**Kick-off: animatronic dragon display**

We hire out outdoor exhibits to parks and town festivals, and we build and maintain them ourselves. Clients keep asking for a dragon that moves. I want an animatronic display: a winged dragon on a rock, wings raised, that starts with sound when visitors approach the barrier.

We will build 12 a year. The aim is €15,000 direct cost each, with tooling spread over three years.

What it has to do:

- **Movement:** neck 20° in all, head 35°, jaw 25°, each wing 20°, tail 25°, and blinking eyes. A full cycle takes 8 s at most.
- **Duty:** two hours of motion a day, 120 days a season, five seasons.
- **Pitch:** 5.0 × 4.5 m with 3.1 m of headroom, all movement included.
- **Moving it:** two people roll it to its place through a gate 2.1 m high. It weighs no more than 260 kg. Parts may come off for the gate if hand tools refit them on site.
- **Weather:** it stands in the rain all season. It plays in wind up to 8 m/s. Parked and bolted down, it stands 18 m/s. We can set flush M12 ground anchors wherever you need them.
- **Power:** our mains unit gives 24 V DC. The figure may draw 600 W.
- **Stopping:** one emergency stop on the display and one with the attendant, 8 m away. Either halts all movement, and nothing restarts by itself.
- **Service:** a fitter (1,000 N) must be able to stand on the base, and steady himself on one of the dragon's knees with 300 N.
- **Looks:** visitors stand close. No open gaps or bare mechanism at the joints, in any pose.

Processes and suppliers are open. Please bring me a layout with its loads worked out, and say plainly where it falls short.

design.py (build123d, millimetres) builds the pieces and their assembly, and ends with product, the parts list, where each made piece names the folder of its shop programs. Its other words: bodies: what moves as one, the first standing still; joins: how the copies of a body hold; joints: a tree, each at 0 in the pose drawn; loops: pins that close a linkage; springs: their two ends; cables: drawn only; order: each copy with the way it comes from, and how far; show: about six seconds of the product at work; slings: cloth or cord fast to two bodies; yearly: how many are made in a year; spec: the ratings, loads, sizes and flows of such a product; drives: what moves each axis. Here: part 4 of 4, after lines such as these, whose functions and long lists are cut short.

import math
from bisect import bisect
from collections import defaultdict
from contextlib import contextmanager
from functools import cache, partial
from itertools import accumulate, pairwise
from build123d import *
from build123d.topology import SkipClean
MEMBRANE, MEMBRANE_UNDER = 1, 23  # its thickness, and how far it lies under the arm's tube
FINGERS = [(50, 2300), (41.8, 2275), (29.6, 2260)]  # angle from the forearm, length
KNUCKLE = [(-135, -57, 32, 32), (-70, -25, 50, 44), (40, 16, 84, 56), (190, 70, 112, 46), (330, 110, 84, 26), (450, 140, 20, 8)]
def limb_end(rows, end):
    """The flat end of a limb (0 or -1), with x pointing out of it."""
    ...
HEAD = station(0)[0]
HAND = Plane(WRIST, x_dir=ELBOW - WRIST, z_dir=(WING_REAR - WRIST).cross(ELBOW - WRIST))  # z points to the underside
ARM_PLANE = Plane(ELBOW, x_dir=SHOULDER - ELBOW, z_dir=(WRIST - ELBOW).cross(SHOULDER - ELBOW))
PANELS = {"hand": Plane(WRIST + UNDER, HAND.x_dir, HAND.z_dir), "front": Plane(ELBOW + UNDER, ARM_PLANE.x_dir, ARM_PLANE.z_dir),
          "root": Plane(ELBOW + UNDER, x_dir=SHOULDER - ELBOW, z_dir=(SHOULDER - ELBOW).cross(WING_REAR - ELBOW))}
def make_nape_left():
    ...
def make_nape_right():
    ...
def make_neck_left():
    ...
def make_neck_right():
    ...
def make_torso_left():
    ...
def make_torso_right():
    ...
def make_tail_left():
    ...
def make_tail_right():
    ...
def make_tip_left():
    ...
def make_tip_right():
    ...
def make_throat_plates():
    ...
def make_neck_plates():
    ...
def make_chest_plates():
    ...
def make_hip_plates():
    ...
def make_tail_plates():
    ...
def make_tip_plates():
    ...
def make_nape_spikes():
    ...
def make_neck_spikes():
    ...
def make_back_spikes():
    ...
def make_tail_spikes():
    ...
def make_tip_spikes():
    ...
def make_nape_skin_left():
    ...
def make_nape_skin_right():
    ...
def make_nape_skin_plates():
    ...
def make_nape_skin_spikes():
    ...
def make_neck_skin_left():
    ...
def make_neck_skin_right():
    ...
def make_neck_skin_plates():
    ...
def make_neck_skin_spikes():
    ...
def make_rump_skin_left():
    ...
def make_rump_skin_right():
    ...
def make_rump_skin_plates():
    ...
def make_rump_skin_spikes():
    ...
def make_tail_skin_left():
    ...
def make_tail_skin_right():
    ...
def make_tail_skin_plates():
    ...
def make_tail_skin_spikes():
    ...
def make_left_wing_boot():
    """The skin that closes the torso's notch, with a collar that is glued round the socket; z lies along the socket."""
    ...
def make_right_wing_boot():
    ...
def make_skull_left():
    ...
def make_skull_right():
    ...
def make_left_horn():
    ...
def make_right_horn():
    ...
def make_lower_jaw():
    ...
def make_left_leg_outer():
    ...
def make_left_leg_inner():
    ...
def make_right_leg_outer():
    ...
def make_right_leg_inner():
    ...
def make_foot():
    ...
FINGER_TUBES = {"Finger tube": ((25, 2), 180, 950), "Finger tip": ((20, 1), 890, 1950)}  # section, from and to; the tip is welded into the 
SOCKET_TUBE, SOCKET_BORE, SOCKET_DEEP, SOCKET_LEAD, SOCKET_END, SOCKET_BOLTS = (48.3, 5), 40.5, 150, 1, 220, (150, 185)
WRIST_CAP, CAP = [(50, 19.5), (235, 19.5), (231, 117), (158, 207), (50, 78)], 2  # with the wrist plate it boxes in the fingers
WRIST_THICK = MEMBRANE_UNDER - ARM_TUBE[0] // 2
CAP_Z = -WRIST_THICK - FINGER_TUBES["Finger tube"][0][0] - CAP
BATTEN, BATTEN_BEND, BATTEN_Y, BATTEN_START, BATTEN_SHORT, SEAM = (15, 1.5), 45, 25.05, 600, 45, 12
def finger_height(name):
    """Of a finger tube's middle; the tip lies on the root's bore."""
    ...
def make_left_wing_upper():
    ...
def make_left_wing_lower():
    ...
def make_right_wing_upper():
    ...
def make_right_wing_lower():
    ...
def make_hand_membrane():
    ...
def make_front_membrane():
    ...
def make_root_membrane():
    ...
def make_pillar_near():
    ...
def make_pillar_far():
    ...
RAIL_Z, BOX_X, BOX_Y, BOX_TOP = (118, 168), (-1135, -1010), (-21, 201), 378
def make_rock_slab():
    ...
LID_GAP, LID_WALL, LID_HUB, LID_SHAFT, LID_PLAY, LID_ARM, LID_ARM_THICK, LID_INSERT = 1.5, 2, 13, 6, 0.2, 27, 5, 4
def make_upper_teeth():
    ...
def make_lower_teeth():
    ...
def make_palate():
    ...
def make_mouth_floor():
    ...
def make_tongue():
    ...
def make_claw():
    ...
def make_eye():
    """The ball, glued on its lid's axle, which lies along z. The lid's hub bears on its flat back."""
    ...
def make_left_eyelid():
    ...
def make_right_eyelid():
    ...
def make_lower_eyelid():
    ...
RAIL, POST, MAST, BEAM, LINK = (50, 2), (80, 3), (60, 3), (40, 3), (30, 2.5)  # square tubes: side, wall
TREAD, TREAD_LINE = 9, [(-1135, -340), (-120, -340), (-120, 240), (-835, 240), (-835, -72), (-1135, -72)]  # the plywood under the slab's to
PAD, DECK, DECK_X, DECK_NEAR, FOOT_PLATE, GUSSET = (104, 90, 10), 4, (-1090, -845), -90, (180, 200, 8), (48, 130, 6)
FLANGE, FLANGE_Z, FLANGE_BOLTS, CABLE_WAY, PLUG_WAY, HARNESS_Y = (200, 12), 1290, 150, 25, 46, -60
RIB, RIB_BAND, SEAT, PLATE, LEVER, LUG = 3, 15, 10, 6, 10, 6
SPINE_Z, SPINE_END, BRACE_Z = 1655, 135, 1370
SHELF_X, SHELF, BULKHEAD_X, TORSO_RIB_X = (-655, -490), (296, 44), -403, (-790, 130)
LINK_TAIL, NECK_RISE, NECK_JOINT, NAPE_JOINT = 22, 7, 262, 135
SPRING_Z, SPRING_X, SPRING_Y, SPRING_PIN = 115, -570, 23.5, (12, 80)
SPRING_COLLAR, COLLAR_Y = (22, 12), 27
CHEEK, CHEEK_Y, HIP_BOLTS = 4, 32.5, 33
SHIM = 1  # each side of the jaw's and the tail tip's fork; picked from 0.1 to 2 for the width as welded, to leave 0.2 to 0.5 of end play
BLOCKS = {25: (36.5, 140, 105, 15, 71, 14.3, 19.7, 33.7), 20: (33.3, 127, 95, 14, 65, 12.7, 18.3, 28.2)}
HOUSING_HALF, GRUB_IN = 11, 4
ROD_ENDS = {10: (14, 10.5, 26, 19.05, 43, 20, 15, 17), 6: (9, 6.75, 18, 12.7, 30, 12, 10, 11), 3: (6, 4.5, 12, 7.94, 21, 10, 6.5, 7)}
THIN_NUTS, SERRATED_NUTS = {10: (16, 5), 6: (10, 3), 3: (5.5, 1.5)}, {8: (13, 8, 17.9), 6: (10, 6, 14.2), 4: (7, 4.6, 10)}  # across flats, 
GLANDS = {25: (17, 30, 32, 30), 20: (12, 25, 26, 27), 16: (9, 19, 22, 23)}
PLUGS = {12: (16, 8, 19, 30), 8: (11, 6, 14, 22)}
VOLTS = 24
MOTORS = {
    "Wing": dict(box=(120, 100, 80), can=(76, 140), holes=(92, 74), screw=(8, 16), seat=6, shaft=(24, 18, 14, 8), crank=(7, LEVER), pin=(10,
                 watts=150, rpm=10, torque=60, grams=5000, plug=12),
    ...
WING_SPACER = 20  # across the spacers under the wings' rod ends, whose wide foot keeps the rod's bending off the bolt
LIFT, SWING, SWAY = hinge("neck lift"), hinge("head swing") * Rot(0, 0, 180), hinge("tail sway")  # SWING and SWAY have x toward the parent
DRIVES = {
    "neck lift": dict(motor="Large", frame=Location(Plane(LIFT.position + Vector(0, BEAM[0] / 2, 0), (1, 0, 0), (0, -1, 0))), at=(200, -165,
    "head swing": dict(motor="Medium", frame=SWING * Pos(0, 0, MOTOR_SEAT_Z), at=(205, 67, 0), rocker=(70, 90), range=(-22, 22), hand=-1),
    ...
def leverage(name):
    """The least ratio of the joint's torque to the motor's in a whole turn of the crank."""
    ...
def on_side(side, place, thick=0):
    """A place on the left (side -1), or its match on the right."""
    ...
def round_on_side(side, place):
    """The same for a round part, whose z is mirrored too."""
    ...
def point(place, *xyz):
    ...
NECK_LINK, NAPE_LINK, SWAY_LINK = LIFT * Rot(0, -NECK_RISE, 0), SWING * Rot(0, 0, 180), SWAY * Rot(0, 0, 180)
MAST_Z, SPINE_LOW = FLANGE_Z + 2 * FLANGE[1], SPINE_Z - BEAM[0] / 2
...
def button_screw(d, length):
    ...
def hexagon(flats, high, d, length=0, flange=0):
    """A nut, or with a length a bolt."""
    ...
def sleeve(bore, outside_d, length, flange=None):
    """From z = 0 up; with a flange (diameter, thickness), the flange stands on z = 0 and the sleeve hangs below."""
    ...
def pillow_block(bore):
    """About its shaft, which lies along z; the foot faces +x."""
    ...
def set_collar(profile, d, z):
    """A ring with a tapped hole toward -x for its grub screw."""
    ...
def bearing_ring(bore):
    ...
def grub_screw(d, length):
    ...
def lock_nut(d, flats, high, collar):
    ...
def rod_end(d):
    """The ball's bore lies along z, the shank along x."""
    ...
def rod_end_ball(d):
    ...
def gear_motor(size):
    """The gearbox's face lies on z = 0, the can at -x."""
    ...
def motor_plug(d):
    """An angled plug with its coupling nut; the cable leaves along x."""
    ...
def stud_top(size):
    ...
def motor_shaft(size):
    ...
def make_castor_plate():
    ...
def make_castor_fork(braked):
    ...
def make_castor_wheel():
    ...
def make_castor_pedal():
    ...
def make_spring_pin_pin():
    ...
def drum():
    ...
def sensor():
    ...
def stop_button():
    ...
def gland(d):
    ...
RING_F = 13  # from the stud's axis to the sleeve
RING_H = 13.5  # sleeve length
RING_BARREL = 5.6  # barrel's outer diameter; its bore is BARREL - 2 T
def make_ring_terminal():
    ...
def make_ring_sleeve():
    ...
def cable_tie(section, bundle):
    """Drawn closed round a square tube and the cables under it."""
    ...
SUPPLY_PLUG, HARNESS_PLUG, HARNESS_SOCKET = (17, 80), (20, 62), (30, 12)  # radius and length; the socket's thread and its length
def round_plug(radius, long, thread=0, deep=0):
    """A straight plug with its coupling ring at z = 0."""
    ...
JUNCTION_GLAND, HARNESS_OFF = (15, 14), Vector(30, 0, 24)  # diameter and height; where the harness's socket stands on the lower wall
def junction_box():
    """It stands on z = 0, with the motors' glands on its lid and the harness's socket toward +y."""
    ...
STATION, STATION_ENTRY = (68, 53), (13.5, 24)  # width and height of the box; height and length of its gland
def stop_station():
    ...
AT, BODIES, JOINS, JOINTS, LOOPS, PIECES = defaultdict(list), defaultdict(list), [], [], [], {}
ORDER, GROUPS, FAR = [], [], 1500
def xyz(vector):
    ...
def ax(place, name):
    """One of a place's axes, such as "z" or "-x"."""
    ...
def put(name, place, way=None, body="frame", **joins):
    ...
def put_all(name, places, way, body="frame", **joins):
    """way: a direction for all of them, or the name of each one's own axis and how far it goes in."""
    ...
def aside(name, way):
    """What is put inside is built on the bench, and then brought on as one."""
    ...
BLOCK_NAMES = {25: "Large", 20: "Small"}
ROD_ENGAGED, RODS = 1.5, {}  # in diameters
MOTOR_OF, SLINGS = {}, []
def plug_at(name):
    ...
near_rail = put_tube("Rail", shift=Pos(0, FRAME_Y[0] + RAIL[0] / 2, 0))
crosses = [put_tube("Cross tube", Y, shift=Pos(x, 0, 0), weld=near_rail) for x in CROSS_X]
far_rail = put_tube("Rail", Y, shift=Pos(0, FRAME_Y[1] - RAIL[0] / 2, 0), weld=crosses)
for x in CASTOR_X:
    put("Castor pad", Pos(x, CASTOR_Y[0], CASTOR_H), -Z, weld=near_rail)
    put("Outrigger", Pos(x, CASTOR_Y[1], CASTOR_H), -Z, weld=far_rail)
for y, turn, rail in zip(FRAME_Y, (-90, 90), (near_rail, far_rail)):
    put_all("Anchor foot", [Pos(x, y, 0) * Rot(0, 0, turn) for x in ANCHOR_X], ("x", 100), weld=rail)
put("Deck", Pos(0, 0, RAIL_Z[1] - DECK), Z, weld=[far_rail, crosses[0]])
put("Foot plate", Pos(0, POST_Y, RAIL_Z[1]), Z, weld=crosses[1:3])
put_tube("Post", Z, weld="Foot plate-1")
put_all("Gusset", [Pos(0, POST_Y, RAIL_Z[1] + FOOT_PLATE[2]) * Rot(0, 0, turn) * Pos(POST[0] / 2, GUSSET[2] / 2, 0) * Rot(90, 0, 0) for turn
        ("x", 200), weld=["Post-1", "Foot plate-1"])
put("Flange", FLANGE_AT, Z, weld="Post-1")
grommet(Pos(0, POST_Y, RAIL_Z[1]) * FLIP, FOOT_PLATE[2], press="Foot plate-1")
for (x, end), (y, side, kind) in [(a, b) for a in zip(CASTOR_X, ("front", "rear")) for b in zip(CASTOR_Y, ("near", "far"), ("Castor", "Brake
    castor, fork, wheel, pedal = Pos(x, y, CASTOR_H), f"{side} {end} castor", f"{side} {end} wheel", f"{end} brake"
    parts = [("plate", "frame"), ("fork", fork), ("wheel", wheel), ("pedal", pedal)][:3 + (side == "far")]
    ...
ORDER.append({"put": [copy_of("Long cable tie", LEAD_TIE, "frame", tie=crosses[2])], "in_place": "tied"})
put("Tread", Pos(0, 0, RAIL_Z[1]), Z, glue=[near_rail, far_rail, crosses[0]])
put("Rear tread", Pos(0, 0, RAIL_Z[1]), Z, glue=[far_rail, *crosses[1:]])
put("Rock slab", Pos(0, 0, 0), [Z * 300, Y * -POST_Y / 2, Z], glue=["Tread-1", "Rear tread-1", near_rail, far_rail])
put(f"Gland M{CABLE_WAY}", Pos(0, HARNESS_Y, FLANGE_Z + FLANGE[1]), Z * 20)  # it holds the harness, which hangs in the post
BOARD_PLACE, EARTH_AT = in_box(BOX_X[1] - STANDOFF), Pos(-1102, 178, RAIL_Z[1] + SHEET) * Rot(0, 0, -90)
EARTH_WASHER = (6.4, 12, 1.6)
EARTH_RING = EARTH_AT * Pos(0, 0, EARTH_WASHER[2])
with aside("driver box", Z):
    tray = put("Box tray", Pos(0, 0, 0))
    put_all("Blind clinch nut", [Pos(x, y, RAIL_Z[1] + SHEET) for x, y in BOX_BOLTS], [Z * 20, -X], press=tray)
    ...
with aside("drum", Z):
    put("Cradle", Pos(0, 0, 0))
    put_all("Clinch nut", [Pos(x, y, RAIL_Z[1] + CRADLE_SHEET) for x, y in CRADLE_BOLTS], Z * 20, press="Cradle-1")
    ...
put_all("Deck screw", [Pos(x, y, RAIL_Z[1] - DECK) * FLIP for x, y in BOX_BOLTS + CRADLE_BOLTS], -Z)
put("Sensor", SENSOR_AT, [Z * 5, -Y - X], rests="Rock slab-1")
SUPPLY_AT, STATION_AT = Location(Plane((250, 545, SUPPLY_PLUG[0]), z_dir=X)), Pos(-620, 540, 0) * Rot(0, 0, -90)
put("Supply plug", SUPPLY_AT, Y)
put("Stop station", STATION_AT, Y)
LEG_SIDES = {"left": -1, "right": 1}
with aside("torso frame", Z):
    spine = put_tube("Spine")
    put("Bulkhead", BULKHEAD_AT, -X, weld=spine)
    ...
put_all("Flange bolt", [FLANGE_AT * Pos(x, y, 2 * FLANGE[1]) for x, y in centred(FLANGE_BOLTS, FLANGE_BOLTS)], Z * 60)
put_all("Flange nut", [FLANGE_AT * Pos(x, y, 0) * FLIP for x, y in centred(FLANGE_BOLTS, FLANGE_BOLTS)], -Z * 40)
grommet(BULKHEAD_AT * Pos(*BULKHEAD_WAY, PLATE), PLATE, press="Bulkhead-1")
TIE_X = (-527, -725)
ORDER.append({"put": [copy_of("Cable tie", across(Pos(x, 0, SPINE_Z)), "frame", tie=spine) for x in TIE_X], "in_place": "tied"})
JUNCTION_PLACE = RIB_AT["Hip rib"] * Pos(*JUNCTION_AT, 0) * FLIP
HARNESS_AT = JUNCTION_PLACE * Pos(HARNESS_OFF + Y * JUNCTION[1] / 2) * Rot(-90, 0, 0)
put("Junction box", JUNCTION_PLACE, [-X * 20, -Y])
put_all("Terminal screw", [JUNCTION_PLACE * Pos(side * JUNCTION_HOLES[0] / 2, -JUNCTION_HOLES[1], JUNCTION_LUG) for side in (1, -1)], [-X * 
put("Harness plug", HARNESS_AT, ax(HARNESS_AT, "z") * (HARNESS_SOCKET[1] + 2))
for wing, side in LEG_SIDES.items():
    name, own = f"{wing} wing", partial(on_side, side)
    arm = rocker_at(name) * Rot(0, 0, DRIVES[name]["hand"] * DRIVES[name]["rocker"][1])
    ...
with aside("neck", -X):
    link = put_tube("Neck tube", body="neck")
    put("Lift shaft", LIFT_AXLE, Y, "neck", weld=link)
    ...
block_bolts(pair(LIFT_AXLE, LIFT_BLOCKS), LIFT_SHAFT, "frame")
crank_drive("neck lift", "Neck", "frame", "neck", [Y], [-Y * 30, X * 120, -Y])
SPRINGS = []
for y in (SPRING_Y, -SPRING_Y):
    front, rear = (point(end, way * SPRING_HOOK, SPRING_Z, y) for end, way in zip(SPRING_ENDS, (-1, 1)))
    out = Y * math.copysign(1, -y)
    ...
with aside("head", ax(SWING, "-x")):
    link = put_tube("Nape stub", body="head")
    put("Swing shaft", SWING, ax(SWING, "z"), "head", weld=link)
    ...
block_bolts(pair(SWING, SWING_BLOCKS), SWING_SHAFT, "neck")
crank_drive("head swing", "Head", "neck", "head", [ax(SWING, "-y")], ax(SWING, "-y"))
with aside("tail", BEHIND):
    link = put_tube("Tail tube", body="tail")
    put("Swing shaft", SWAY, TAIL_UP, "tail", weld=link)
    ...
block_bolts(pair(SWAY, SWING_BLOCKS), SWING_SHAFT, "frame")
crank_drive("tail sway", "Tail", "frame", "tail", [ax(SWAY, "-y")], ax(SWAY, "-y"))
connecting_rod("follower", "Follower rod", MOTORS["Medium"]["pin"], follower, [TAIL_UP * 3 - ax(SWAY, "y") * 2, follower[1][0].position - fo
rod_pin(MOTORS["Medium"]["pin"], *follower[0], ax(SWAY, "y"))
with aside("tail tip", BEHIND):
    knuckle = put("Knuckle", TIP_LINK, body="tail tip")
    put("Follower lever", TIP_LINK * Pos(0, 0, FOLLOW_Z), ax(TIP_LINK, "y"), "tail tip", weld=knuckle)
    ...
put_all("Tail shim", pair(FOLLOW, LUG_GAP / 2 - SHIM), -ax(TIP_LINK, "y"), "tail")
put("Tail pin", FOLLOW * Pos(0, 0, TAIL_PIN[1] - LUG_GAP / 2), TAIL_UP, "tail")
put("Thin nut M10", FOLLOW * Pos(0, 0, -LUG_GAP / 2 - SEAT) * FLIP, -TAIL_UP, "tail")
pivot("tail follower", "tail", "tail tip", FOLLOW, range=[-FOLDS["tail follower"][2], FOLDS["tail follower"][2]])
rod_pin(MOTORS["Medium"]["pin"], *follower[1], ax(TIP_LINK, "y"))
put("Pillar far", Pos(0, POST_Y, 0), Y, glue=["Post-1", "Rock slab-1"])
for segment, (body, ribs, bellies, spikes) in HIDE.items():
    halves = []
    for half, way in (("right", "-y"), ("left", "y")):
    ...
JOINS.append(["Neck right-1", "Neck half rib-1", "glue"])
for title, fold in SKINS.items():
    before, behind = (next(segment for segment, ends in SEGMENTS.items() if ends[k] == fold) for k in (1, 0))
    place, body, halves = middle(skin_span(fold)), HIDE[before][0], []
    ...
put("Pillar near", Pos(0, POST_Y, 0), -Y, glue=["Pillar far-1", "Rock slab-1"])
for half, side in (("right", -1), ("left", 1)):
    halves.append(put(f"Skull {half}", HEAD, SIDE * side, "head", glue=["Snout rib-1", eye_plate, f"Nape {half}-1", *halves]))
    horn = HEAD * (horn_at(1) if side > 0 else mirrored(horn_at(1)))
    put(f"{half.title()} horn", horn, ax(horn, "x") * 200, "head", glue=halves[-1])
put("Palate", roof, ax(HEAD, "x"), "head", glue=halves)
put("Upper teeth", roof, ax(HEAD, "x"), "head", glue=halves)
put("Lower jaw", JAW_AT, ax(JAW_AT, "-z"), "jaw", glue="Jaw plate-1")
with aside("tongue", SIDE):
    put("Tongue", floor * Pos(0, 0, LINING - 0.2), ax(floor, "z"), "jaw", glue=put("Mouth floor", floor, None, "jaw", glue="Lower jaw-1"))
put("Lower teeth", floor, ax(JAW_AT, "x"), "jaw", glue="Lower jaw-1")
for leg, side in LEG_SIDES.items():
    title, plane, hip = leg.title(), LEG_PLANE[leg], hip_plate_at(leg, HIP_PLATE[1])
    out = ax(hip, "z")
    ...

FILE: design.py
# Each wing is finished on the bench: a welded frame, and the membranes between two foam pads. It slides into its socket, and comes off again for transport
# when the two bolts are drawn through the window in its upper pad.
for wing, side in LEG_SIDES.items():
    body, title, own = f"{wing} wing", wing.title(), partial(on_side, side)
    hand, socket = Location(PANELS["hand"]), own(SOCKET_AT)
    under = ax(own(hand), "z") * -side
    with aside(f"{body} whole", ax(socket, "x")):
        arm = put(f"{title} wing arm", own(ARM_PLANE), body=body)
        wrist = put("Wrist plate", own(hand * Pos(0, 0, -WRIST_THICK), WRIST_THICK), under, body, weld=arm)
        places = {name: [own(hand * Rot(0, 0, angle) * Pos(start, 0, finger_height(name))) for angle, _ in FINGERS] for name, (_, start, _) in FINGER_TUBES.items()}
        fingers = put_all("Finger tube", places["Finger tube"], -under, body, weld=wrist)
        tips = [put("Finger tip", place, ax(place, "x") * 100, body, weld=finger) for place, finger in zip(places["Finger tip"], fingers)]
        put("Wrist cap", own(hand * Pos(0, 0, CAP_Z), CAP), [ax(own(hand), "y") * 2, -under], body, weld=[arm, *fingers])
        batten = put("Batten", own(hand * Pos(0, 0, -BATTEN[0] / 2)), under, body, weld=arm)
        upper = put(f"{title} wing upper", own(hand), -under * 100, body, glue=[arm, *fingers, *tips])
        cloths = [put(f"{panel.title()} membrane", own(PANELS[panel], MEMBRANE), under * 100, body, glue=upper) for panel in PANELS]
        JOINS += [[cloths[0], batten, "glue"], [cloths[0], cloths[2], "sew"]]
        lower = put(f"{title} wing lower", own(hand), under * 100, body, glue=cloths)
        put("Wing claw", thumb := own(hand * limb_end(KNUCKLE, 0)), ax(thumb, "x") * 60, body, glue=[upper, lower])
    put_all("Socket bolt", [round_on_side(side, SOCKET_AT * Pos(along, 0, SOCKET_TUBE[0] / 2)) for along in SOCKET_BOLTS], ("z", 80), body)


# ---------------------------------------------------------------- cables

def cable(d, *stretches):
    """stretches: a body, a frame, and points in that frame."""
    points = [(body, point(frame, *p)) for body, frame, *run in stretches for p in run]
    ways = [b - a for (_, a), (_, b) in pairwise(points)]
    return {"d": d, "finish": "black rubber",
            "through": [[body, xyz(p), xyz((a / a.dot(a) + b / b.dot(b)).normalized())] for (body, p), a, b in zip(points, ways[:1] + ways, ways + ways[-1:])]}


def fixed(*points):
    return "frame", Pos(0, 0, 0), *points


def at_motor(name, body, *approach):
    """The last stretch of a motor's cable, in the frame of its plug's outlet."""
    *_, level, reach = PLUGS[MOTORS[DRIVES[name]["motor"]]["plug"]]
    return body, plug_at(name) * Pos(reach, 0, level), *approach, (10, 0, 0), (0, 0, 0)


def from_junction(k):
    """The first stretch of the cable from the k-th gland, counted from the dragon's middle."""
    x, high = (len(DRIVES) // 2 - k) * JUNCTION_PITCH, JUNCTION[2] + JUNCTION_GLAND[1]
    return "frame", JUNCTION_PLACE, (x, 0, high), (x, 0, high + 6)


def from_terminal(name):
    """The first stretch of a lead in the driver box."""
    x, edge, poles, pitch = TERMINALS[name]
    return "frame", BOARD_PLACE, *[(x - edge * (poles - 1) * pitch / 2, edge * (TERMINAL_ROW + out), BOARD[2] + up) for out, up in ((3, 5), (15, 13), (15, 34))[:2 + (edge > 0)]]


def through_gland(k):
    x, y = FLOOR_GLANDS[k]
    return fixed((x, y, GLAND_TOP), (x, y, 150), *[(x + 66 * (1 - math.cos(a)), y, 124 - 66 * math.sin(a)) for a in (k * math.pi / 8 for k in range(5))], (x + 110, y, 59))


GLAND_TOP = RAIL_Z[1] + 12  # the sheaths end here, and the cores go on to the board


def cores(d, name, gland, *between):
    return cable(d, from_terminal(name), fixed(*between, (*FLOOR_GLANDS[gland], GLAND_TOP)))


def along_spine(k, ties=TIE_X):
    """The way of the k-th of four cables past the mast, through the bulkhead's grommet and under the spine."""
    y, z = (3.7 * side for side in ((1, 1), (1, -1), (-1, -1), (-1, 1))[k])
    lane, level, tied = BULKHEAD_WAY[0] + y, SPINE_Z + BULKHEAD_WAY[1] + z, 10.4 - 7 * k
    return fixed((-20, -72 - 15 * k, 1556 + 2 * z), (-150, lane - 14 - 3 * k, level - 6), (-290, lane - 2, level), *[(BULKHEAD_X + x, lane, level) for x in (40, 12, -8)],
                 (BULKHEAD_X - 32, lane + 4, level + 3), *[(x + along, tied, SPINE_LOW - 3.5 - sag) for x in ties for along, sag in ((22, 1), (0, 0), (-22, 1))])


def to_the_neck(y, z):
    return fixed((-815, y, z), (-845, y, z))

CABLES = [
    cable(12, through_gland(2), fixed((-600, 100, 85), (-60, 60, 85), (40, -20, 90), (65, -140, 110), (65, -180, 112), (65, -200, 112), (65, -220, 111), (65, -290, 84), (62, -365, 46),
                                      (55, -440, 14), (110, -550, 6), (332, -415, 6), (670, -90, 6), (682, 120, 6), (600, 365, 6), (480, 510, 7)),
          ("frame", SUPPLY_AT, (0, 0, SUPPLY_PLUG[1] + 30), (0, 0, SUPPLY_PLUG[1]))),
    cores(5, "supply", 2, (-1046, 135, 188)),
    cable(4, ("frame", EARTH_RING, (RING_F + RING_H, 0, RING_BARREL / 2), (RING_F + RING_H + 8, 0, 4), (50, 6, 16), (66, 22, 28)), fixed((*FLOOR_GLANDS[2], GLAND_TOP))),
    *[cores(4, name, 1) for name in DRIVES],
    cores(4, "park", 1, (-1066, 60, 300)),
    cable(4, from_terminal("stop"), fixed((-1080, 135, 340)), ("frame", STOP_AT, (0, 0, -62), (0, 0, STOP_SEAL[1] - 47))),
    cable(4, ("frame", STOP_AT, (0, 5, STOP_SEAL[1] - 47), (0, 7, -58)), fixed((-1086, 132, 280), (-1068, 143, 215), (*FLOOR_GLANDS[3], GLAND_TOP))),
    cable(9, through_gland(3), fixed((-820, 160, 52), (-680, 250, 30), (-628, 390, 8)), ("frame", STATION_AT, *[(STATION[0] / 2 + STATION_ENTRY[1] + x, 0, STATION_ENTRY[0]) for x in (20, 0)])),
    cable(17, through_gland(1), fixed((-600, 55, 70), (-160, -30, 62), (-70, -52, 66), (-20, -60, 92), (0, -60, 140), (0, -60, 165), (0, -60, 200), (0, -60, 300),
                                      *[(0, HARNESS_Y, z) for z in (1150, 1280, 1320, 1332)], (4, -60, 1353), (16, -61, 1373), (32, -61, 1385),
                                      (72, -63, 1399), (89, -64, 1410), (100, -65, 1424)),
          ("frame", HARNESS_AT, (0, 0, HARNESS_PLUG[1]), (0, 0, HARNESS_PLUG[1] - 10))),
    cores(4, "drum", 0, (-1075, 70, 320), (-1068, 20, 240)),
    cable(9, through_gland(0), fixed((-600, -20, 90), (-170, -62, 90), (-108, -68, 120), (-99, -68, 160), (-99, -68, 200), (-115, -67, 430), (-140, -67, 478),
                                     (-185, -67, 490), (-280, -67, 490), (-335, -67, 490), (-375, -76, 488), (-408, -115, 470), (-430, -190, 420),
                                     (-489, -215, 385), (-582, -130, 421), (-660, -78, 408), (-703, -58, 399))),
    cable(4, from_terminal("sensor"), fixed((-1080, 85, 315), (-1092, 40, 262), (-1092, 10, 250), (-1092, -8, 250))),
    cable(9, fixed((-1092, -8, 250), (-1092, -30, 250), (-1092, -45, 250), (-1092, -53, 250), (-1102, -76, 256),
                   (-1135, -98, 272), *[(-1166 + 1.7 * a, -150 + 46 * math.cos(a), 243 + 46 * math.sin(a)) for a in (math.pi * k / 3 for k in range(1, 17))],
                   (-1140, -150, 198), (-1142, -105, 208), (-1118, -98, 232), (-1091, -117, 237))),
    cable(7, from_junction(1), fixed((-60, -60, 1534), (-220, -72, 1570)), at_motor("left wing", "frame", (28, 0, 8))),
    cable(7, from_junction(0), fixed((20, -40, 1543), (-40, -38, 1545), (-85, -5, 1550), (-125, 52, 1560), (-220, 74, 1572)), at_motor("right wing", "frame", (28, 0, 8))),
    cable(7, from_junction(2), along_spine(0, TIE_X[:1]), fixed((-590, 32, 1616), (-635, 85, 1585)), at_motor("neck lift", "frame", (35, 0, 0))),
    cable(7, from_junction(6), fixed((39, -151, 1534), (29, -148, 1506), (44, -138, 1474), (80, -116, 1425), (140, -80, 1375), (200, -30, 1290)), ("frame", SWAY, (380, -60, -85)),
          at_motor("tail sway", "frame", (40, 0, 0))),
    cable(7, from_junction(3), along_spine(1), to_the_neck(-42, 1590), ("neck", NECK_LINK, (70, 42, -42)), ("neck", SWING, (300, 0, -NECK_WAY), (270, 0, -NECK_WAY), (252, 0, -NECK_WAY)),
          at_motor("head swing", "neck")),
    *[cable(6, from_junction(4 + k), along_spine(2 + k), to_the_neck(-54, 1596 + 8 * k), ("neck", NECK_LINK, (70, 54, -30 + 8 * k), (140, 50, 40 + 8 * k)),
            ("neck", SWING, *[(x, 8 * k - 4, NECK_WAY) for x in (300, 272, 250)], (150, 45, 30 + 8 * k), (55, 46, 8 * k)), ("head", NAPE_LINK, (50, -46, 8 * k), (NAPE_JOINT, -50 - 8 * k, 4)),
            ("head", HEAD, (-20, -58, 34 - 8 * k), *run), at_motor(name, "head"))
      for k, (name, run) in enumerate((("jaw", [(34, -68, 44), (68, -62, 56), (85, -45, 49), (90, -30, 34), (90, -21, 14)]), ("eyelids", [(40, -74, 18), (100, -68, -6), (126, -63, -8), (147, -62, 8)])))],
]


# ---------------------------------------------------------------- the pieces and what they are made of

def made(names, material, finish):
    PIECES.update({name: {"folder": name.lower().replace(" ", "_"), "material": material, "finish": finish} for name in names})


def thread(male, d, pitch, start, end):
    return {"male": male, "d": d, "pitch": pitch, "from": list(start), "to": list(end)}


def bought(name, sold_as, shape, material=None, finish=None, grams=None, *threads):
    PIECES[name], SHAPES[name] = {"bought": sold_as}, shape
    if material:
        PIECES[name].update(material=material, finish=finish, grams=grams or round(shape.volume * 0.00785, 1), threads=list(threads))


SHAPES, COARSE = {}, {3: 0.5, 4: 0.7, 6: 1, 8: 1.25, 10: 1.5, CABLE_WAY: 1.5}
STEEL = ("steel", "zinc steel")
for size, motor in MOTORS.items():
    (d, length), stud = motor["screw"], motor["shaft"][3]
    label = f"worm gear motor {VOLTS} V DC {motor['watts']} W, {motor['rpm']} rpm, {motor['torque']} N m, self-locking, with park switch, thermal cut-out and keyed socket, IP65"
    bought(f"{size} motor", label, gear_motor(size), "aluminium", "black paint", motor["grams"],
           thread(False, motor["plug"], 1, (0, 0, -motor["box"][2]), (0, 0, PLUGS[motor["plug"]][1] + 1 - motor["box"][2])),
           *[thread(False, d, COARSE[d], (x, y, 0), (x, y, -2 * d)) for x, y in centred(*motor["holes"])])
    bought(f"{size} motor shaft", label, motor_shaft(size), "steel C45", "bright steel", None,
           thread(True, stud, COARSE[stud], (0, 0, stud_top(size)), (0, 0, motor["seat"] + sum(motor["crank"]))))
    bought(f"{size} motor screw", f"ISO7380 M{d}x{length}", button_screw(d, length))
for d, amps, grams in ((12, 12, 24), (8, 4, 9)):
    bought(f"Motor plug M{d}", f"angled keyed plug M{d} x 1, 4 poles, {amps} A, IP67", motor_plug(d), "PA6", "black plastic", grams, thread(True, d, 1, (0, 0, 0), (0, 0, -PLUGS[d][1])))
for (d, spacer, length), grams in zip([MOTORS[size]["pin"] for size in ("Large", "Jaw", "Eyelid")], (55, 20, 6)):
    label, long = f"female rod end M{d}, right-hand, bore {d}", ROD_ENDS[d][4]
    bought(f"Rod end M{d}", label, rod_end(d), *STEEL, grams, thread(False, d, COARSE[d], (long, 0, 0), (long - ROD_ENDS[d][5], 0, 0)))
    bought(f"Rod end ball M{d}", label, rod_end_ball(d), "bearing steel", "chrome")
    bought(f"Spacer M{d}", f"steel spacer for M{d}, {spacer} long", sleeve(d + 0.2, 1.2 * d + 2, spacer), *STEEL)
    bought(f"Rod bolt M{d}", f"ISO4762 M{d}x{length}", cap_screw(d, length))
d, spacer, _ = MOTORS["Wing"]["pin"]
bought("Wing spacer", f"steel spacer for M{d}, {WING_SPACER} across, {spacer} long", sleeve(d + 0.2, WING_SPACER, spacer), *STEEL)
for title, (d, length) in RODS.items():
    bought(title, f"ROD M{d}x{length}", turned((0, 0), (0, -length), (d / 2, -length), (d / 2, 0)))
for d, (flats, high) in THIN_NUTS.items():
    bought(f"Thin nut M{d}", f"ISO4035 M{d}", hexagon(flats, high, d))
for d, (flats, high, flange) in SERRATED_NUTS.items():
    bought(f"Serrated nut M{d}", f"serrated flange nut M{d}, class 8, zinc plated", hexagon(flats, high, d, flange=flange), *STEEL, None, thread(False, d, COARSE[d], (0, 0, 0), (0, 0, high)))
for bore, code, grams in ((25, "UCP205", 715), (20, "UCP204", 590)):
    label, level = f"sealed ball bearing {bore} mm in a cast foot housing, {code} pattern", BLOCKS[bore][6] - GRUB_IN
    bought(f"{BLOCK_NAMES[bore]} pillow block", label, pillow_block(bore), "cast iron", "green paint", grams)
    bought(f"{BLOCK_NAMES[bore]} bearing ring", label, bearing_ring(bore), "bearing steel 100Cr6", "bright steel", None,
           thread(False, 6, 1, (-BLOCKS[bore][7] / 2 - 2, 0, level), (-bore / 2, 0, level)))
for name, length in (("Block bolt", 25), ("Short flange bolt", 16)):
    bought(name, f"serrated hex flange bolt M10 x {length}, class 8.8, zinc plated, DIN 6921", hexagon(15, 9.2, 10, length, 22.3), *STEEL, None, thread(True, 10, 1.5, (0, 0, -2), (0, 0, -length)))
for name, (d, length, stud, stud_long) in (("Jaw pin", JAW_PIN), ("Tail pin", TAIL_PIN)):
    bought(name, f"shoulder screw ISO 7379 {d} x {length}, M{stud}", screw(stud, length + stud_long, d + 6, d - 3, d / 2, shoulder=(d - 0.04, length)), "alloy steel", "blackened steel", None,
           thread(True, stud, COARSE[stud], (0, 0, -length), (0, 0, -length - stud_long)))
for name, (bore, outside_d, length, flange), grams in (("Jaw bush", (10, 16, 10, (22, 3)), 12), ("Tail bush", (12, 18, 12, (24, 3)), 16)):
    bought(name, f"sintered bronze flanged bush {bore} x {outside_d} x {length}, flange {flange[0]} x {flange[1]}", sleeve(bore + 0.04, outside_d + 0.04, length, flange),
           "sintered bronze", "bronze", grams)
bore, (outside_d, wide) = SPRING_PIN[0], SPRING_COLLAR
bought("Spring collar", f"shaft collar DIN 705 A {bore}", set_collar([(bore / 2, 0), (outside_d / 2, 0), (outside_d / 2, wide), (bore / 2, wide)], 6, wide / 2), *STEEL, None,
       thread(False, 6, 1, (-outside_d / 2, 0, wide / 2), (-bore / 2, 0, wide / 2)))
bought("Grub screw M6", "ISO4026 M6x6", grub_screw(6, 6))
for name, bore in (("Jaw shim", JAW_PIN[0]), ("Tail shim", TAIL_PIN[0])):
    bought(name, f"shim ring DIN 988 {bore} x {bore + 6} x {SHIM}", sleeve(bore + 0.1, bore + 6, SHIM), "steel", "bright steel")
bought("Lid insert", "INSERT M3x4", turned((1.5, 0), (1.5, -4), (LID_INSERT / 2, -4), (LID_INSERT / 2, 0)))
bought("Hub pin", "slotted spring pin ISO 8752 8 x 40, heavy duty, 42.76 kN", make_spring_pin_pin(), "spring steel", "blackened steel")
for kind, label, grams in (("Castor", "swivel castor, top plate 100 x 85, 80 x 30 nylon, 120 kg", 256), ("Braked castor", "swivel castor with brake, 80 x 30 nylon, plate 100 x 85, 120 kg", 306)):
    bought(f"{kind} plate", label, make_castor_plate(), *STEEL, 295)
    bought(f"{kind} fork", label, make_castor_fork(kind != "Castor"), *STEEL, grams)
    bought(f"{kind} wheel", label, make_castor_wheel(), "PA6", "dark grey plastic", 101)
bought("Braked castor pedal", label, make_castor_pedal(), "steel", "black paint", 51)
for name, d, length in (("Castor screw", 8, 12), ("Drum screw", 8, 16), ("Deck screw", 6, 12), ("Terminal screw", 3, 8), ("Socket bolt", 8, 55)):
    bought(name, f"ISO4762 M{d}x{length}", cap_screw(d, length))
bought("Socket nut M8", "hexagon weld nut DIN 929 M8, plain", hexagon(14, 6.5, 8), "steel", "dark grey paint", None, thread(False, 8, 1.25, (0, 0, 0), (0, 0, 6.5)))
bought("Flange bolt", "ISO4017 M16x45", hexagon(24, 10, 16, 45))
bought("Flange nut", "ISO7040 M16", lock_nut(16, 24, 14.8, 4.8))
bought("Clinch nut", "CLINCH M6", turned((3, -0.9), (4.35, -0.9), (4.35, 0), (5.5, 0), (5.5, 4), (3, 4)))
bought("Blind clinch nut", "self-clinching blind nut M6, steel", turned((3, -0.9), (4.35, -0.9), (4.35, 0), (5.5, 0), (5.5, 4), (3.9, 4), (3.9, 9.5), (0, 9.5), (0, 7.5), (3, 7.5)),
       *STEEL, None, thread(False, 6, 1, (0, 0, -0.9), (0, 0, 7.5)))
for name, length, bore in (("Standoff", STANDOFF, 4), ("Lid standoff", LID_STANDOFF, 3.2)):
    bought(name, f"blind press-in standoff M3, {length} long, for a 4.2 hole", turned((0, 0), (2.1, 0), (2.1, length), (1.5, length), (1.5, length - bore), (0, length - bore)), *STEEL, None,
           thread(False, 3, 0.5, (0, 0, length), (0, 0, length - bore)))
bought("Box screw", "ISO7045 M3x5", screw(3, 5, 5.6, 2.4, top=3.2))
bought("Vent patch", "self-adhesive vent 150 x 110, ePTFE on a polyester carrier, IP66", plate(VENT_PATCH[2], centred(*VENT_PATCH[:2])), "PET", "black plastic", 4)
bought("Earth stud", "STUD M6x12", turned((0, 0), (3, 0), (3, 12), (0, 12)))
bought("Earth washer", "ISO7089 M6", sleeve(*EARTH_WASHER))
bought("Earth terminal", label := "crimp ring terminal M6, yellow, 4-6 mm2", make_ring_terminal(), "copper", "zinc steel", 1.9)
bought("Earth sleeve", label, make_ring_sleeve(), "PVC", "yellow plastic", 0.2)
bought("Cable tie", "black UV-proof nylon tie 4.8 x 250, closed round a 40 mm square tube", cable_tie(BEAM, (28, 7)), "PA6", "black plastic", 1.5)
bought("Long cable tie", "black UV-proof nylon tie 4.8 x 300, closed round a 50 mm square tube", cable_tie(RAIL, (12, 12)), "PA6", "black plastic", 1.8)
for panel in (RIB, CHEEK, PLATE, FOOT_PLATE[2]):
    bought(f"Grommet {panel}", f"push-in rubber grommet for a {CABLE_WAY} mm hole, bore 19, {panel} mm panel", sleeve(19, CABLE_WAY + 0.4, panel + 3, (31, 2)), "rubber", "black rubber", 3)
for name, nut, label, shape, d, long, finish, grams in (
        *[(f"Gland M{d}", f"Gland nut M{d}", f"cable gland M{d} x 1.5, nylon, IP68", gland(d), d, 9, "black plastic", 0.7 * d) for d in GLANDS],
        ("Stop button", "Stop button nut", "emergency stop button 22 mm, 40 mm head, twist release, 2 NC, IP65", stop_button(), 22, 13, "red plastic", 55)):
    bought(name, label, shape, "PA6", finish, grams, thread(True, d, 1.5, (0, 0, 0), (0, 0, -long)))
    bought(nut, label.split(",")[0] + ": lock nut", hexagon(GLANDS[d][2] if d in GLANDS else d + 6, 5, d), "PA6", "black plastic", 4, thread(False, d, 1.5, (0, 0, 0), (0, 0, 5)))
bought("Stop button seal", "flat NBR panel seal 22 x 30 x 1.5", sleeve(22, 30, STOP_SEAL[0]), "rubber", "black rubber", 0.6)
bought("Stop station", "emergency stop station, 40 mm head, twist release, 2 NC, with green start button, 1 NO, IP65, with gland M20", stop_station(), "PC", "yellow plastic", 200)
bought("Supply plug", "keyed circular cable plug, 3 pins, 30 A, IP68", round_plug(*SUPPLY_PLUG), "PA6", "black plastic", 60)
bought("Junction box", "junction box IP66, 30 terminals of 2.5 mm2 with a bridge for the park switches' return, 7 glands M12, keyed socket of 23 poles", junction_box(), "PC", "grey plastic", 380,
       thread(True, HARNESS_SOCKET[0], 1.5, *[tuple(HARNESS_OFF + Y * (JUNCTION[1] / 2 + out)) for out in (HARNESS_SOCKET[1], 0)]))
bought("Harness plug", "keyed circular plug, 23 poles, 13 A, IP68", round_plug(*HARNESS_PLUG, *HARNESS_SOCKET), "PA6", "black plastic", 70,
       thread(False, HARNESS_SOCKET[0], 1.5, (0, 0, 0), (0, 0, HARNESS_SOCKET[1] + 1)))
bought("Drum", "outdoor drum loudspeaker with player and amplifier, 24 V 36 W, IP65, brass inserts M8", drum(), "PP", "#2b3530 plastic", 6500,
       *[thread(False, 8, 1.25, (x + DRUM_SHIFT, y, 0), (x + DRUM_SHIFT, y, 16)) for x, y in centred(*DRUM_BOLTS)])
bought("Sensor", "infrared motion sensor 5 V on a stalk with foot, IP65", sensor(), "ABS", "black plastic", 450)

HIDE_PIECES = [name for name in AT if name.split()[-1] in ("left", "right", "inner", "outer")]
made([name for name in AT if name not in PIECES], "mild steel S235", "dark grey paint")
made(["Spine", "Lift seat", "Swing seat", "Swing shaft", "Knuckle", *FINGER_TUBES, "Left wing arm", "Right wing arm", "Wing socket", "Wing rocker", "Shelf", "Bulkhead",
      "Left leg tube", "Right leg tube", "Tip tube", "Tail tube", "Neck tube", "Neck stub", "Nape stub", "Nape tube", *[name for name in AT if name.endswith(" crank")]],
     "structural steel S355", "dark grey paint")
made(["Wing shaft"], "alloy steel 42CrMo4", "dark grey paint")  # quenched and tempered bar, preheated for the hub's weld
made(["Batten"], "structural steel S355", "#c49a66 paint")
made(["Tread", "Rear tread"], "plywood", "dark grey paint")
made(["Box tray", "Cradle", "Box near side", "Box far side", "Box front", "Box lid", "Cradle side"], "steel DC01", "black paint")
made(["Box gasket"], "foam", "black plastic")
made(["Spring"], "spring steel", "zinc steel")
made(["Driver board"], "FR4", "green plastic")
made([*HIDE_PIECES, "Lower jaw", "Foot"], "foam", "#96592b paint")
made([name for name in AT if name.endswith(" plates")], "foam", "#cfc6b4 paint")
made([name for name in AT if name.endswith((" spikes", "wing upper", "wing lower"))], "foam", "#43291b paint")
made(["Left horn", "Right horn"], "foam", "#a8845c paint")
made(["Pillar near", "Pillar far"], "foam", "#5d7872 paint")
made(["Rock slab"], "foam", "#857566 paint")
made(["Tongue"], "foam", "#a8544e paint")
made(["Palate", "Mouth floor"], "foam", "#a8544e plastic")
for name in AT:
    if " skin " in name or name.endswith(" boot"):  # 25 Shore A, moulded in the hide's colour
        made([name], "rubber", PIECES["Torso left" if name.endswith(" boot") else name]["finish"].replace("paint", "rubber"))
made([f"{panel.title()} membrane" for panel in PANELS], "fabric", "#c49a66 plastic")
made(["Upper teeth", "Lower teeth", "Claw"], "PA12", "#e4dccb paint")
PIECES["Wing claw"] = {**PIECES["Claw"], "finish": "#43291b paint"}
made(["Eye"], "resin", "#d09a1e paint")
made(["Left eyelid", "Right eyelid", "Lower eyelid"], "PA12", "#96592b paint")


def copies(name, piece=None):
    return [place * (SHAPES[name] if piece is None else piece) for place in AT[name]]


def rating(name):
    """The motor's torque and speed at the joint, where the crank's leverage is least. The worm holds the pose."""
    motor, ratio = MOTORS[DRIVES[name]["motor"]], leverage(name)
    return {"joint": name, "by": MOTOR_OF[name], "rated": round(0.9 * motor["torque"] * ratio, 1), "peak": round(1.5 * motor["torque"] * ratio, 1),
            "speed": round(6 * motor["rpm"] / ratio), "brake": False}


def beat(neck, head, jaw, eyelids, wings, tail):
    return {"move": {"neck lift": neck, "head swing": head, "jaw": jaw, "eyelids": eyelids, "left wing": wings, "right wing": wings, "tail sway": tail}, "seconds": 1.5}


# Wind of 18 m/s (240 Pa): each finger's share of the hand membrane, and all three membranes with the wing's weight on the parked wing's drive. A fitter on the rock.
LOADS = [*[{"on": f"Finger tip-{k}", "newtons": newtons, "way": xyz(HAND.z_dir), "at": xyz(point(AT["Finger tip"][k - 1], 370, 0, 0))} for k, newtons in enumerate((65, 115, 150), 1)],
         {"joint": "left wing", "newton_metres": 505}, {"on": "Tread-1", "newtons": 1000, "way": [0, 0, -1], "at": [-740, -50, RAIL_Z[1] + TREAD]},
         {"on": "Rear tread-1", "newtons": 1000, "way": [0, 0, -1], "at": [175, 130, RAIL_Z[1] + TREAD]}]

if __name__ == "__main__":
    assembly = Compound(children=[
        *copies("Rail", make_rail()),  # Rail
        *copies("Cross tube", make_cross_tube()),  # Cross tube
        *copies("Castor pad", make_castor_pad()),  # Castor pad
        *copies("Outrigger", make_outrigger()),  # Outrigger
        *copies("Anchor foot", make_anchor_foot()),  # Anchor foot
        *copies("Deck", make_deck()),  # Deck
        *copies("Foot plate", make_foot_plate()),  # Foot plate
        *copies("Post", make_post()),  # Post
        *copies("Gusset", make_gusset()),  # Gusset
        *copies("Flange", make_flange()),  # Flange
        *copies("Grommet 8"),  # Grommet 8
        *copies("Castor plate"),  # Castor plate
        *copies("Castor fork"),  # Castor fork
        *copies("Castor wheel"),  # Castor wheel
        *copies("Castor screw"),  # Castor screw
        *copies("Braked castor plate"),  # Braked castor plate
        *copies("Braked castor fork"),  # Braked castor fork
        *copies("Braked castor wheel"),  # Braked castor wheel
        *copies("Braked castor pedal"),  # Braked castor pedal
        *copies("Long cable tie"),  # Long cable tie
        *copies("Tread", make_tread()),  # Tread
        *copies("Rear tread", make_rear_tread()),  # Rear tread
        *copies("Rock slab", make_rock_slab()),  # Rock slab
        *copies("Gland M25"),  # Gland M25
        *copies("Box tray", make_box_tray()),  # Box tray
        *copies("Blind clinch nut"),  # Blind clinch nut
        *copies("Standoff"),  # Standoff
        *copies("Earth stud"),  # Earth stud
        *copies("Box near side", make_box_near_side()),  # Box near side
        *copies("Box far side", make_box_far_side()),  # Box far side
        *copies("Box front", make_box_front()),  # Box front
        *copies("Lid standoff"),  # Lid standoff
        *copies("Earth washer"),  # Earth washer
        *copies("Earth terminal"),  # Earth terminal
        *copies("Earth sleeve"),  # Earth sleeve
        *copies("Serrated nut M6"),  # Serrated nut M6
        *copies("Gland M16"),  # Gland M16
        *copies("Gland nut M16"),  # Gland nut M16
        *copies("Gland nut M25"),  # Gland nut M25
        *copies("Gland M20"),  # Gland M20
        *copies("Gland nut M20"),  # Gland nut M20
        *copies("Driver board", make_driver_board()),  # Driver board
        *copies("Box screw"),  # Box screw
        *copies("Stop button seal"),  # Stop button seal
        *copies("Stop button"),  # Stop button
        *copies("Stop button nut"),  # Stop button nut
        *copies("Box gasket", make_box_gasket()),  # Box gasket
        *copies("Box lid", make_box_lid()),  # Box lid
        *copies("Vent patch"),  # Vent patch
        *copies("Cradle", make_cradle()),  # Cradle
        *copies("Clinch nut"),  # Clinch nut
        *copies("Cradle side", make_cradle_side()),  # Cradle side
        *copies("Drum"),  # Drum
        *copies("Drum screw"),  # Drum screw
        *copies("Deck screw"),  # Deck screw
        *copies("Sensor"),  # Sensor
        *copies("Supply plug"),  # Supply plug
        *copies("Stop station"),  # Stop station
        *copies("Spine", make_spine()),  # Spine
        *copies("Bulkhead", make_bulkhead()),  # Bulkhead
        *copies("Hanger", make_hanger()),  # Hanger
        *copies("Chest rib", make_chest_rib()),  # Chest rib
        *copies("Hip rib", make_hip_rib()),  # Hip rib
        *copies("Lift seat", make_lift_seat()),  # Lift seat
        *copies("Shelf", make_shelf()),  # Shelf
        *copies("Wing stop", make_wing_stop()),  # Wing stop
        *copies("Spring post", make_spring_post()),  # Spring post
        *copies("Spring pin", make_spring_pin()),  # Spring pin
        *copies("Lift motor seat", make_lift_motor_seat()),  # Lift motor seat
        *copies("Mast cap", make_mast_cap()),  # Mast cap
        *copies("Mast", make_mast()),  # Mast
        *copies("Brace", make_brace()),  # Brace
        *copies("Mast flange", make_mast_flange()),  # Mast flange
        *copies("Boom", make_boom()),  # Boom
        *copies("Rump rib", make_rump_rib()),  # Rump rib
        *copies("Swing seat", make_swing_seat()),  # Swing seat
        *copies("Swing motor seat", make_swing_motor_seat()),  # Swing motor seat
        *copies("Follower anchor", make_follower_anchor()),  # Follower anchor
        *copies("Left hip tube", make_left_hip_tube()),  # Left hip tube
        *copies("Hip seat", make_hip_seat()),  # Hip seat
        *copies("Right hip tube", make_right_hip_tube()),  # Right hip tube
        *copies("Flange bolt"),  # Flange bolt
        *copies("Flange nut"),  # Flange nut
        *copies("Grommet 6"),  # Grommet 6
        *copies("Cable tie"),  # Cable tie
        *copies("Junction box"),  # Junction box
        *copies("Terminal screw"),  # Terminal screw
        *copies("Harness plug"),  # Harness plug
        *copies("Wing shaft", make_wing_shaft()),  # Wing shaft
        *copies("Wing hub", make_wing_hub()),  # Wing hub
        *copies("Wing socket", make_wing_socket()),  # Wing socket
        *copies("Socket nut M8"),  # Socket nut M8
        *copies("Large pillow block"),  # Large pillow block
        *copies("Large bearing ring"),  # Large bearing ring
        *copies("Grub screw M6"),  # Grub screw M6
        *copies("Wing rocker", make_wing_rocker()),  # Wing rocker
        *copies("Rocker hub", make_rocker_hub()),  # Rocker hub
        *copies("Hub pin"),  # Hub pin
        *copies("Block bolt"),  # Block bolt
        *copies("Wing motor"),  # Wing motor
        *copies("Wing motor shaft"),  # Wing motor shaft
        *copies("Wing motor screw"),  # Wing motor screw
        *copies("Motor plug M12"),  # Motor plug M12
        *copies("Wing crank", make_wing_crank()),  # Wing crank
        *copies("Serrated nut M8"),  # Serrated nut M8
        *copies("Wing rod"),  # Wing rod
        *copies("Thin nut M10"),  # Thin nut M10
        *copies("Rod end M10"),  # Rod end M10
        *copies("Rod end ball M10"),  # Rod end ball M10
        *copies("Wing spacer"),  # Wing spacer
        *copies("Rod bolt M10"),  # Rod bolt M10
        *copies("Neck tube", make_neck_tube()),  # Neck tube
        *copies("Lift shaft", make_lift_shaft()),  # Lift shaft
        *copies("Lift rocker", make_lift_rocker()),  # Lift rocker
        *copies("Spring lever", make_spring_lever()),  # Spring lever
        *copies("Neck rib", make_neck_rib()),  # Neck rib
        *copies("Neck stub", make_neck_stub()),  # Neck stub
        *copies("Neck half rib", make_neck_half_rib()),  # Neck half rib
        *copies("Grommet 3"),  # Grommet 3
        *copies("Large motor"),  # Large motor
        *copies("Large motor shaft"),  # Large motor shaft
        *copies("Large motor screw"),  # Large motor screw
        *copies("Neck crank", make_neck_crank()),  # Neck crank
        *copies("Neck rod"),  # Neck rod
        *copies("Spacer M10"),  # Spacer M10
        *copies("Spring", make_spring()),  # Spring
        *copies("Spring collar"),  # Spring collar
        *copies("Nape stub", make_nape_stub()),  # Nape stub
        *copies("Swing shaft", make_swing_shaft()),  # Swing shaft
        *copies("Swing rocker", make_swing_rocker()),  # Swing rocker
        *copies("Nape rib", make_nape_rib()),  # Nape rib
        *copies("Nape tube", make_nape_tube()),  # Nape tube
        *copies("Skull rib", make_skull_rib()),  # Skull rib
        *copies("Left cheek", make_left_cheek()),  # Left cheek
        *copies("Right cheek", make_right_cheek()),  # Right cheek
        *copies("Snout rib", make_snout_rib()),  # Snout rib
        *copies("Eye plate", make_eye_plate()),  # Eye plate
        *copies("Eyelid shaft", make_eyelid_shaft()),  # Eyelid shaft
        *copies("Jaw bush"),  # Jaw bush
        *copies("Grommet 4"),  # Grommet 4
        *copies("Jaw plate", make_jaw_plate()),  # Jaw plate
        *copies("Right jaw arm", make_right_jaw_arm()),  # Right jaw arm
        *copies("Left jaw arm", make_left_jaw_arm()),  # Left jaw arm
        *copies("Jaw shim"),  # Jaw shim
        *copies("Jaw pin"),  # Jaw pin
        *copies("Jaw motor"),  # Jaw motor
        *copies("Jaw motor shaft"),  # Jaw motor shaft
        *copies("Jaw motor screw"),  # Jaw motor screw
        *copies("Motor plug M8"),  # Motor plug M8
        *copies("Jaw crank", make_jaw_crank()),  # Jaw crank
        *copies("Jaw rod"),  # Jaw rod
        *copies("Thin nut M6"),  # Thin nut M6
        *copies("Rod end M6"),  # Rod end M6
        *copies("Rod end ball M6"),  # Rod end ball M6
        *copies("Spacer M6"),  # Spacer M6
        *copies("Rod bolt M6"),  # Rod bolt M6
        *copies("Right eyelid", make_right_eyelid()),  # Right eyelid
        *copies("Eye", make_eye()),  # Eye
        *copies("Lower eyelid", make_lower_eyelid()),  # Lower eyelid
        *copies("Lid insert"),  # Lid insert
        *copies("Left eyelid", make_left_eyelid()),  # Left eyelid
        *copies("Lid tie rod"),  # Lid tie rod
        *copies("Thin nut M3"),  # Thin nut M3
        *copies("Rod end M3"),  # Rod end M3
        *copies("Rod end ball M3"),  # Rod end ball M3
        *copies("Spacer M3"),  # Spacer M3
        *copies("Rod bolt M3"),  # Rod bolt M3
        *copies("Eyelid motor"),  # Eyelid motor
        *copies("Eyelid motor shaft"),  # Eyelid motor shaft
        *copies("Eyelid motor screw"),  # Eyelid motor screw
        *copies("Eyelid crank", make_eyelid_crank()),  # Eyelid crank
        *copies("Serrated nut M4"),  # Serrated nut M4
        *copies("Eyelid rod"),  # Eyelid rod
        *copies("Small pillow block"),  # Small pillow block
        *copies("Small bearing ring"),  # Small bearing ring
        *copies("Medium motor"),  # Medium motor
        *copies("Medium motor shaft"),  # Medium motor shaft
        *copies("Medium motor screw"),  # Medium motor screw
        *copies("Head crank", make_head_crank()),  # Head crank
        *copies("Head rod"),  # Head rod
        *copies("Tail tube", make_tail_tube()),  # Tail tube
        *copies("First tail rib", make_first_tail_rib()),  # First tail rib
        *copies("Second tail rib", make_second_tail_rib()),  # Second tail rib
        *copies("Third tail rib", make_third_tail_rib()),  # Third tail rib
        *copies("Upper lug", make_upper_lug()),  # Upper lug
        *copies("Lower lug", make_lower_lug()),  # Lower lug
        *copies("Tail crank", make_tail_crank()),  # Tail crank
        *copies("Tail rod"),  # Tail rod
        *copies("Follower rod"),  # Follower rod
        *copies("Follower sleeve", make_follower_sleeve()),  # Follower sleeve
        *copies("Knuckle", make_knuckle()),  # Knuckle
        *copies("Follower lever", make_follower_lever()),  # Follower lever

        *copies("Tip tube", make_tip_tube()),  # Tip tube
        *copies("Second tip rib", make_second_tip_rib()),  # Second tip rib
        *copies("First tip rib", make_first_tip_rib()),  # First tip rib
        *copies("Third tip rib", make_third_tip_rib()),  # Third tip rib
        *copies("Tail bush"),  # Tail bush
        *copies("Tail shim"),  # Tail shim
        *copies("Tail pin"),  # Tail pin
        *copies("Pillar far", make_pillar_far()),  # Pillar far
        *copies("Tip right", make_tip_right()),  # Tip right
        *copies("Tip left", make_tip_left()),  # Tip left
        *copies("Tip plates", make_tip_plates()),  # Tip plates
        *copies("Tip spikes", make_tip_spikes()),  # Tip spikes
        *copies("Tail right", make_tail_right()),  # Tail right
        *copies("Tail left", make_tail_left()),  # Tail left
        *copies("Tail plates", make_tail_plates()),  # Tail plates
        *copies("Tail spikes", make_tail_spikes()),  # Tail spikes
        *copies("Torso right", make_torso_right()),  # Torso right
        *copies("Torso left", make_torso_left()),  # Torso left
        *copies("Left wing boot", make_left_wing_boot()),  # Left wing boot
        *copies("Right wing boot", make_right_wing_boot()),  # Right wing boot
        *copies("Chest plates", make_chest_plates()),  # Chest plates
        *copies("Hip plates", make_hip_plates()),  # Hip plates
        *copies("Back spikes", make_back_spikes()),  # Back spikes
        *copies("Neck right", make_neck_right()),  # Neck right
        *copies("Neck left", make_neck_left()),  # Neck left
        *copies("Neck plates", make_neck_plates()),  # Neck plates
        *copies("Neck spikes", make_neck_spikes()),  # Neck spikes
        *copies("Nape right", make_nape_right()),  # Nape right
        *copies("Nape left", make_nape_left()),  # Nape left
        *copies("Throat plates", make_throat_plates()),  # Throat plates
        *copies("Nape spikes", make_nape_spikes()),  # Nape spikes
        *copies("Nape skin right", make_nape_skin_right()),  # Nape skin right
        *copies("Nape skin left", make_nape_skin_left()),  # Nape skin left
        *copies("Nape skin plates", make_nape_skin_plates()),  # Nape skin plates
        *copies("Nape skin spikes", make_nape_skin_spikes()),  # Nape skin spikes
        *copies("Neck skin right", make_neck_skin_right()),  # Neck skin right
        *copies("Neck skin left", make_neck_skin_left()),  # Neck skin left
        *copies("Neck skin plates", make_neck_skin_plates()),  # Neck skin plates
        *copies("Neck skin spikes", make_neck_skin_spikes()),  # Neck skin spikes
        *copies("Rump skin right", make_rump_skin_right()),  # Rump skin right
        *copies("Rump skin left", make_rump_skin_left()),  # Rump skin left
        *copies("Rump skin plates", make_rump_skin_plates()),  # Rump skin plates
        *copies("Rump skin spikes", make_rump_skin_spikes()),  # Rump skin spikes
        *copies("Tail skin right", make_tail_skin_right()),  # Tail skin right
        *copies("Tail skin left", make_tail_skin_left()),  # Tail skin left
        *copies("Tail skin plates", make_tail_skin_plates()),  # Tail skin plates
        *copies("Tail skin spikes", make_tail_skin_spikes()),  # Tail skin spikes
        *copies("Pillar near", make_pillar_near()),  # Pillar near
        *copies("Skull right", make_skull_right()),  # Skull right
        *copies("Right horn", make_right_horn()),  # Right horn
        *copies("Skull left", make_skull_left()),  # Skull left
        *copies("Left horn", make_left_horn()),  # Left horn
        *copies("Palate", make_palate()),  # Palate
        *copies("Upper teeth", make_upper_teeth()),  # Upper teeth
        *copies("Lower jaw", make_lower_jaw()),  # Lower jaw
        *copies("Mouth floor", make_mouth_floor()),  # Mouth floor
        *copies("Tongue", make_tongue()),  # Tongue
        *copies("Lower teeth", make_lower_teeth()),  # Lower teeth
        *copies("Left leg tube", make_left_leg_tube()),  # Left leg tube
        *copies("Hip plate", make_hip_plate()),  # Hip plate
        *copies("Left leg inner", make_left_leg_inner()),  # Left leg inner
        *copies("Short flange bolt"),  # Short flange bolt
        *copies("Left leg outer", make_left_leg_outer()),  # Left leg outer
        *copies("Foot", make_foot()),  # Foot
        *copies("Claw", make_claw()),  # Claw
        *copies("Right leg tube", make_right_leg_tube()),  # Right leg tube
        *copies("Right leg inner", make_right_leg_inner()),  # Right leg inner
        *copies("Right leg outer", make_right_leg_outer()),  # Right leg outer
        *copies("Left wing arm", make_left_wing_arm()),  # Left wing arm
        *copies("Wrist plate", make_wrist_plate()),  # Wrist plate
        *copies("Finger tube", make_finger_tube()),  # Finger tube
        *copies("Finger tip", make_finger_tip()),  # Finger tip
        *copies("Wrist cap", make_wrist_cap()),  # Wrist cap
        *copies("Batten", make_batten()),  # Batten
        *copies("Left wing upper", make_left_wing_upper()),  # Left wing upper
        *copies("Hand membrane", make_hand_membrane()),  # Hand membrane
        *copies("Front membrane", make_front_membrane()),  # Front membrane
        *copies("Root membrane", make_root_membrane()),  # Root membrane
        *copies("Left wing lower", make_left_wing_lower()),  # Left wing lower
        *copies("Wing claw", make_claw()),  # Wing claw
        *copies("Socket bolt"),  # Socket bolt
        *copies("Right wing arm", make_right_wing_arm()),  # Right wing arm
        *copies("Right wing upper", make_right_wing_upper()),  # Right wing upper
        *copies("Right wing lower", make_right_wing_lower()),  # Right wing lower
    ])

product = {
    "name": "Animatronic dragon on a rock",
    "yearly": 12,
    "pieces": PIECES,
    "bodies": dict(BODIES),
    "joins": JOINS,
    "joints": JOINTS,
    "loops": LOOPS,
    "springs": SPRINGS,
    "slings": SLINGS,
    "drives": [rating(name) for name in DRIVES],
    # Supply: 24 V DC, 750 W, from a mains unit in a box of its own, with the on/off switch, a 30 mA residual-current breaker and a 30 A fuse at its output. The figure's lead
    # (3 x 4 mm2) plugs into that box, and is held in the driver box's gland: two cores go on to J1 of the driver board, the third to the earth stud.
    # Rails: 24 V motors, 23 A at most, behind two relays in series; 24 V, fused at 3 A, for the drum (1.5 A), the relays' coils and the converter,
    # which gives 5 V, 0.5 A, to the logic and the sensor.
    # Each motor has a fuse, a low-side MOSFET and a free-wheel diode on the board: wings 6.3 A each, neck lift 4.2 A, head swing and tail 2.5 A, jaw 1.3 A, eyelids 0.2 A.
    # The harness (14 x 1.5 mm2 for the motors, 8 x 0.34 mm2 for the park switches and their return) runs up the post and plugs into the junction box;
    # from there a four-core cable runs to each motor's plug. The drum's lead (supply and trigger) comes from J3, the sensor's from J4, the park switches end on J5.
    # From J2 each relay's coil is fed through one contact of the box's stop button and one of the attendant's stop station, whose lead has six cores.
    # Both coils' feed is closed by the station's start button, and then held by a contact of each relay, in series: after a stop or a power cut it stays open.
    "cables": CABLES,
    "order": ORDER,
    # One turn of the large cranks at 10 rpm; jaw and eyelids make two.
    "show": [beat(-12, -22, 24.5, 12, 12.5, 15), beat(0, 0, -3.5, -48, 0, 0), beat(12, 22, 24.5, 12, -12.5, -15), beat(0, 0, 0, 0, 0, 0)],
    "spec": {"grams": 200000, "volts": VOLTS, "watts": 600, "loads": LOADS},
}
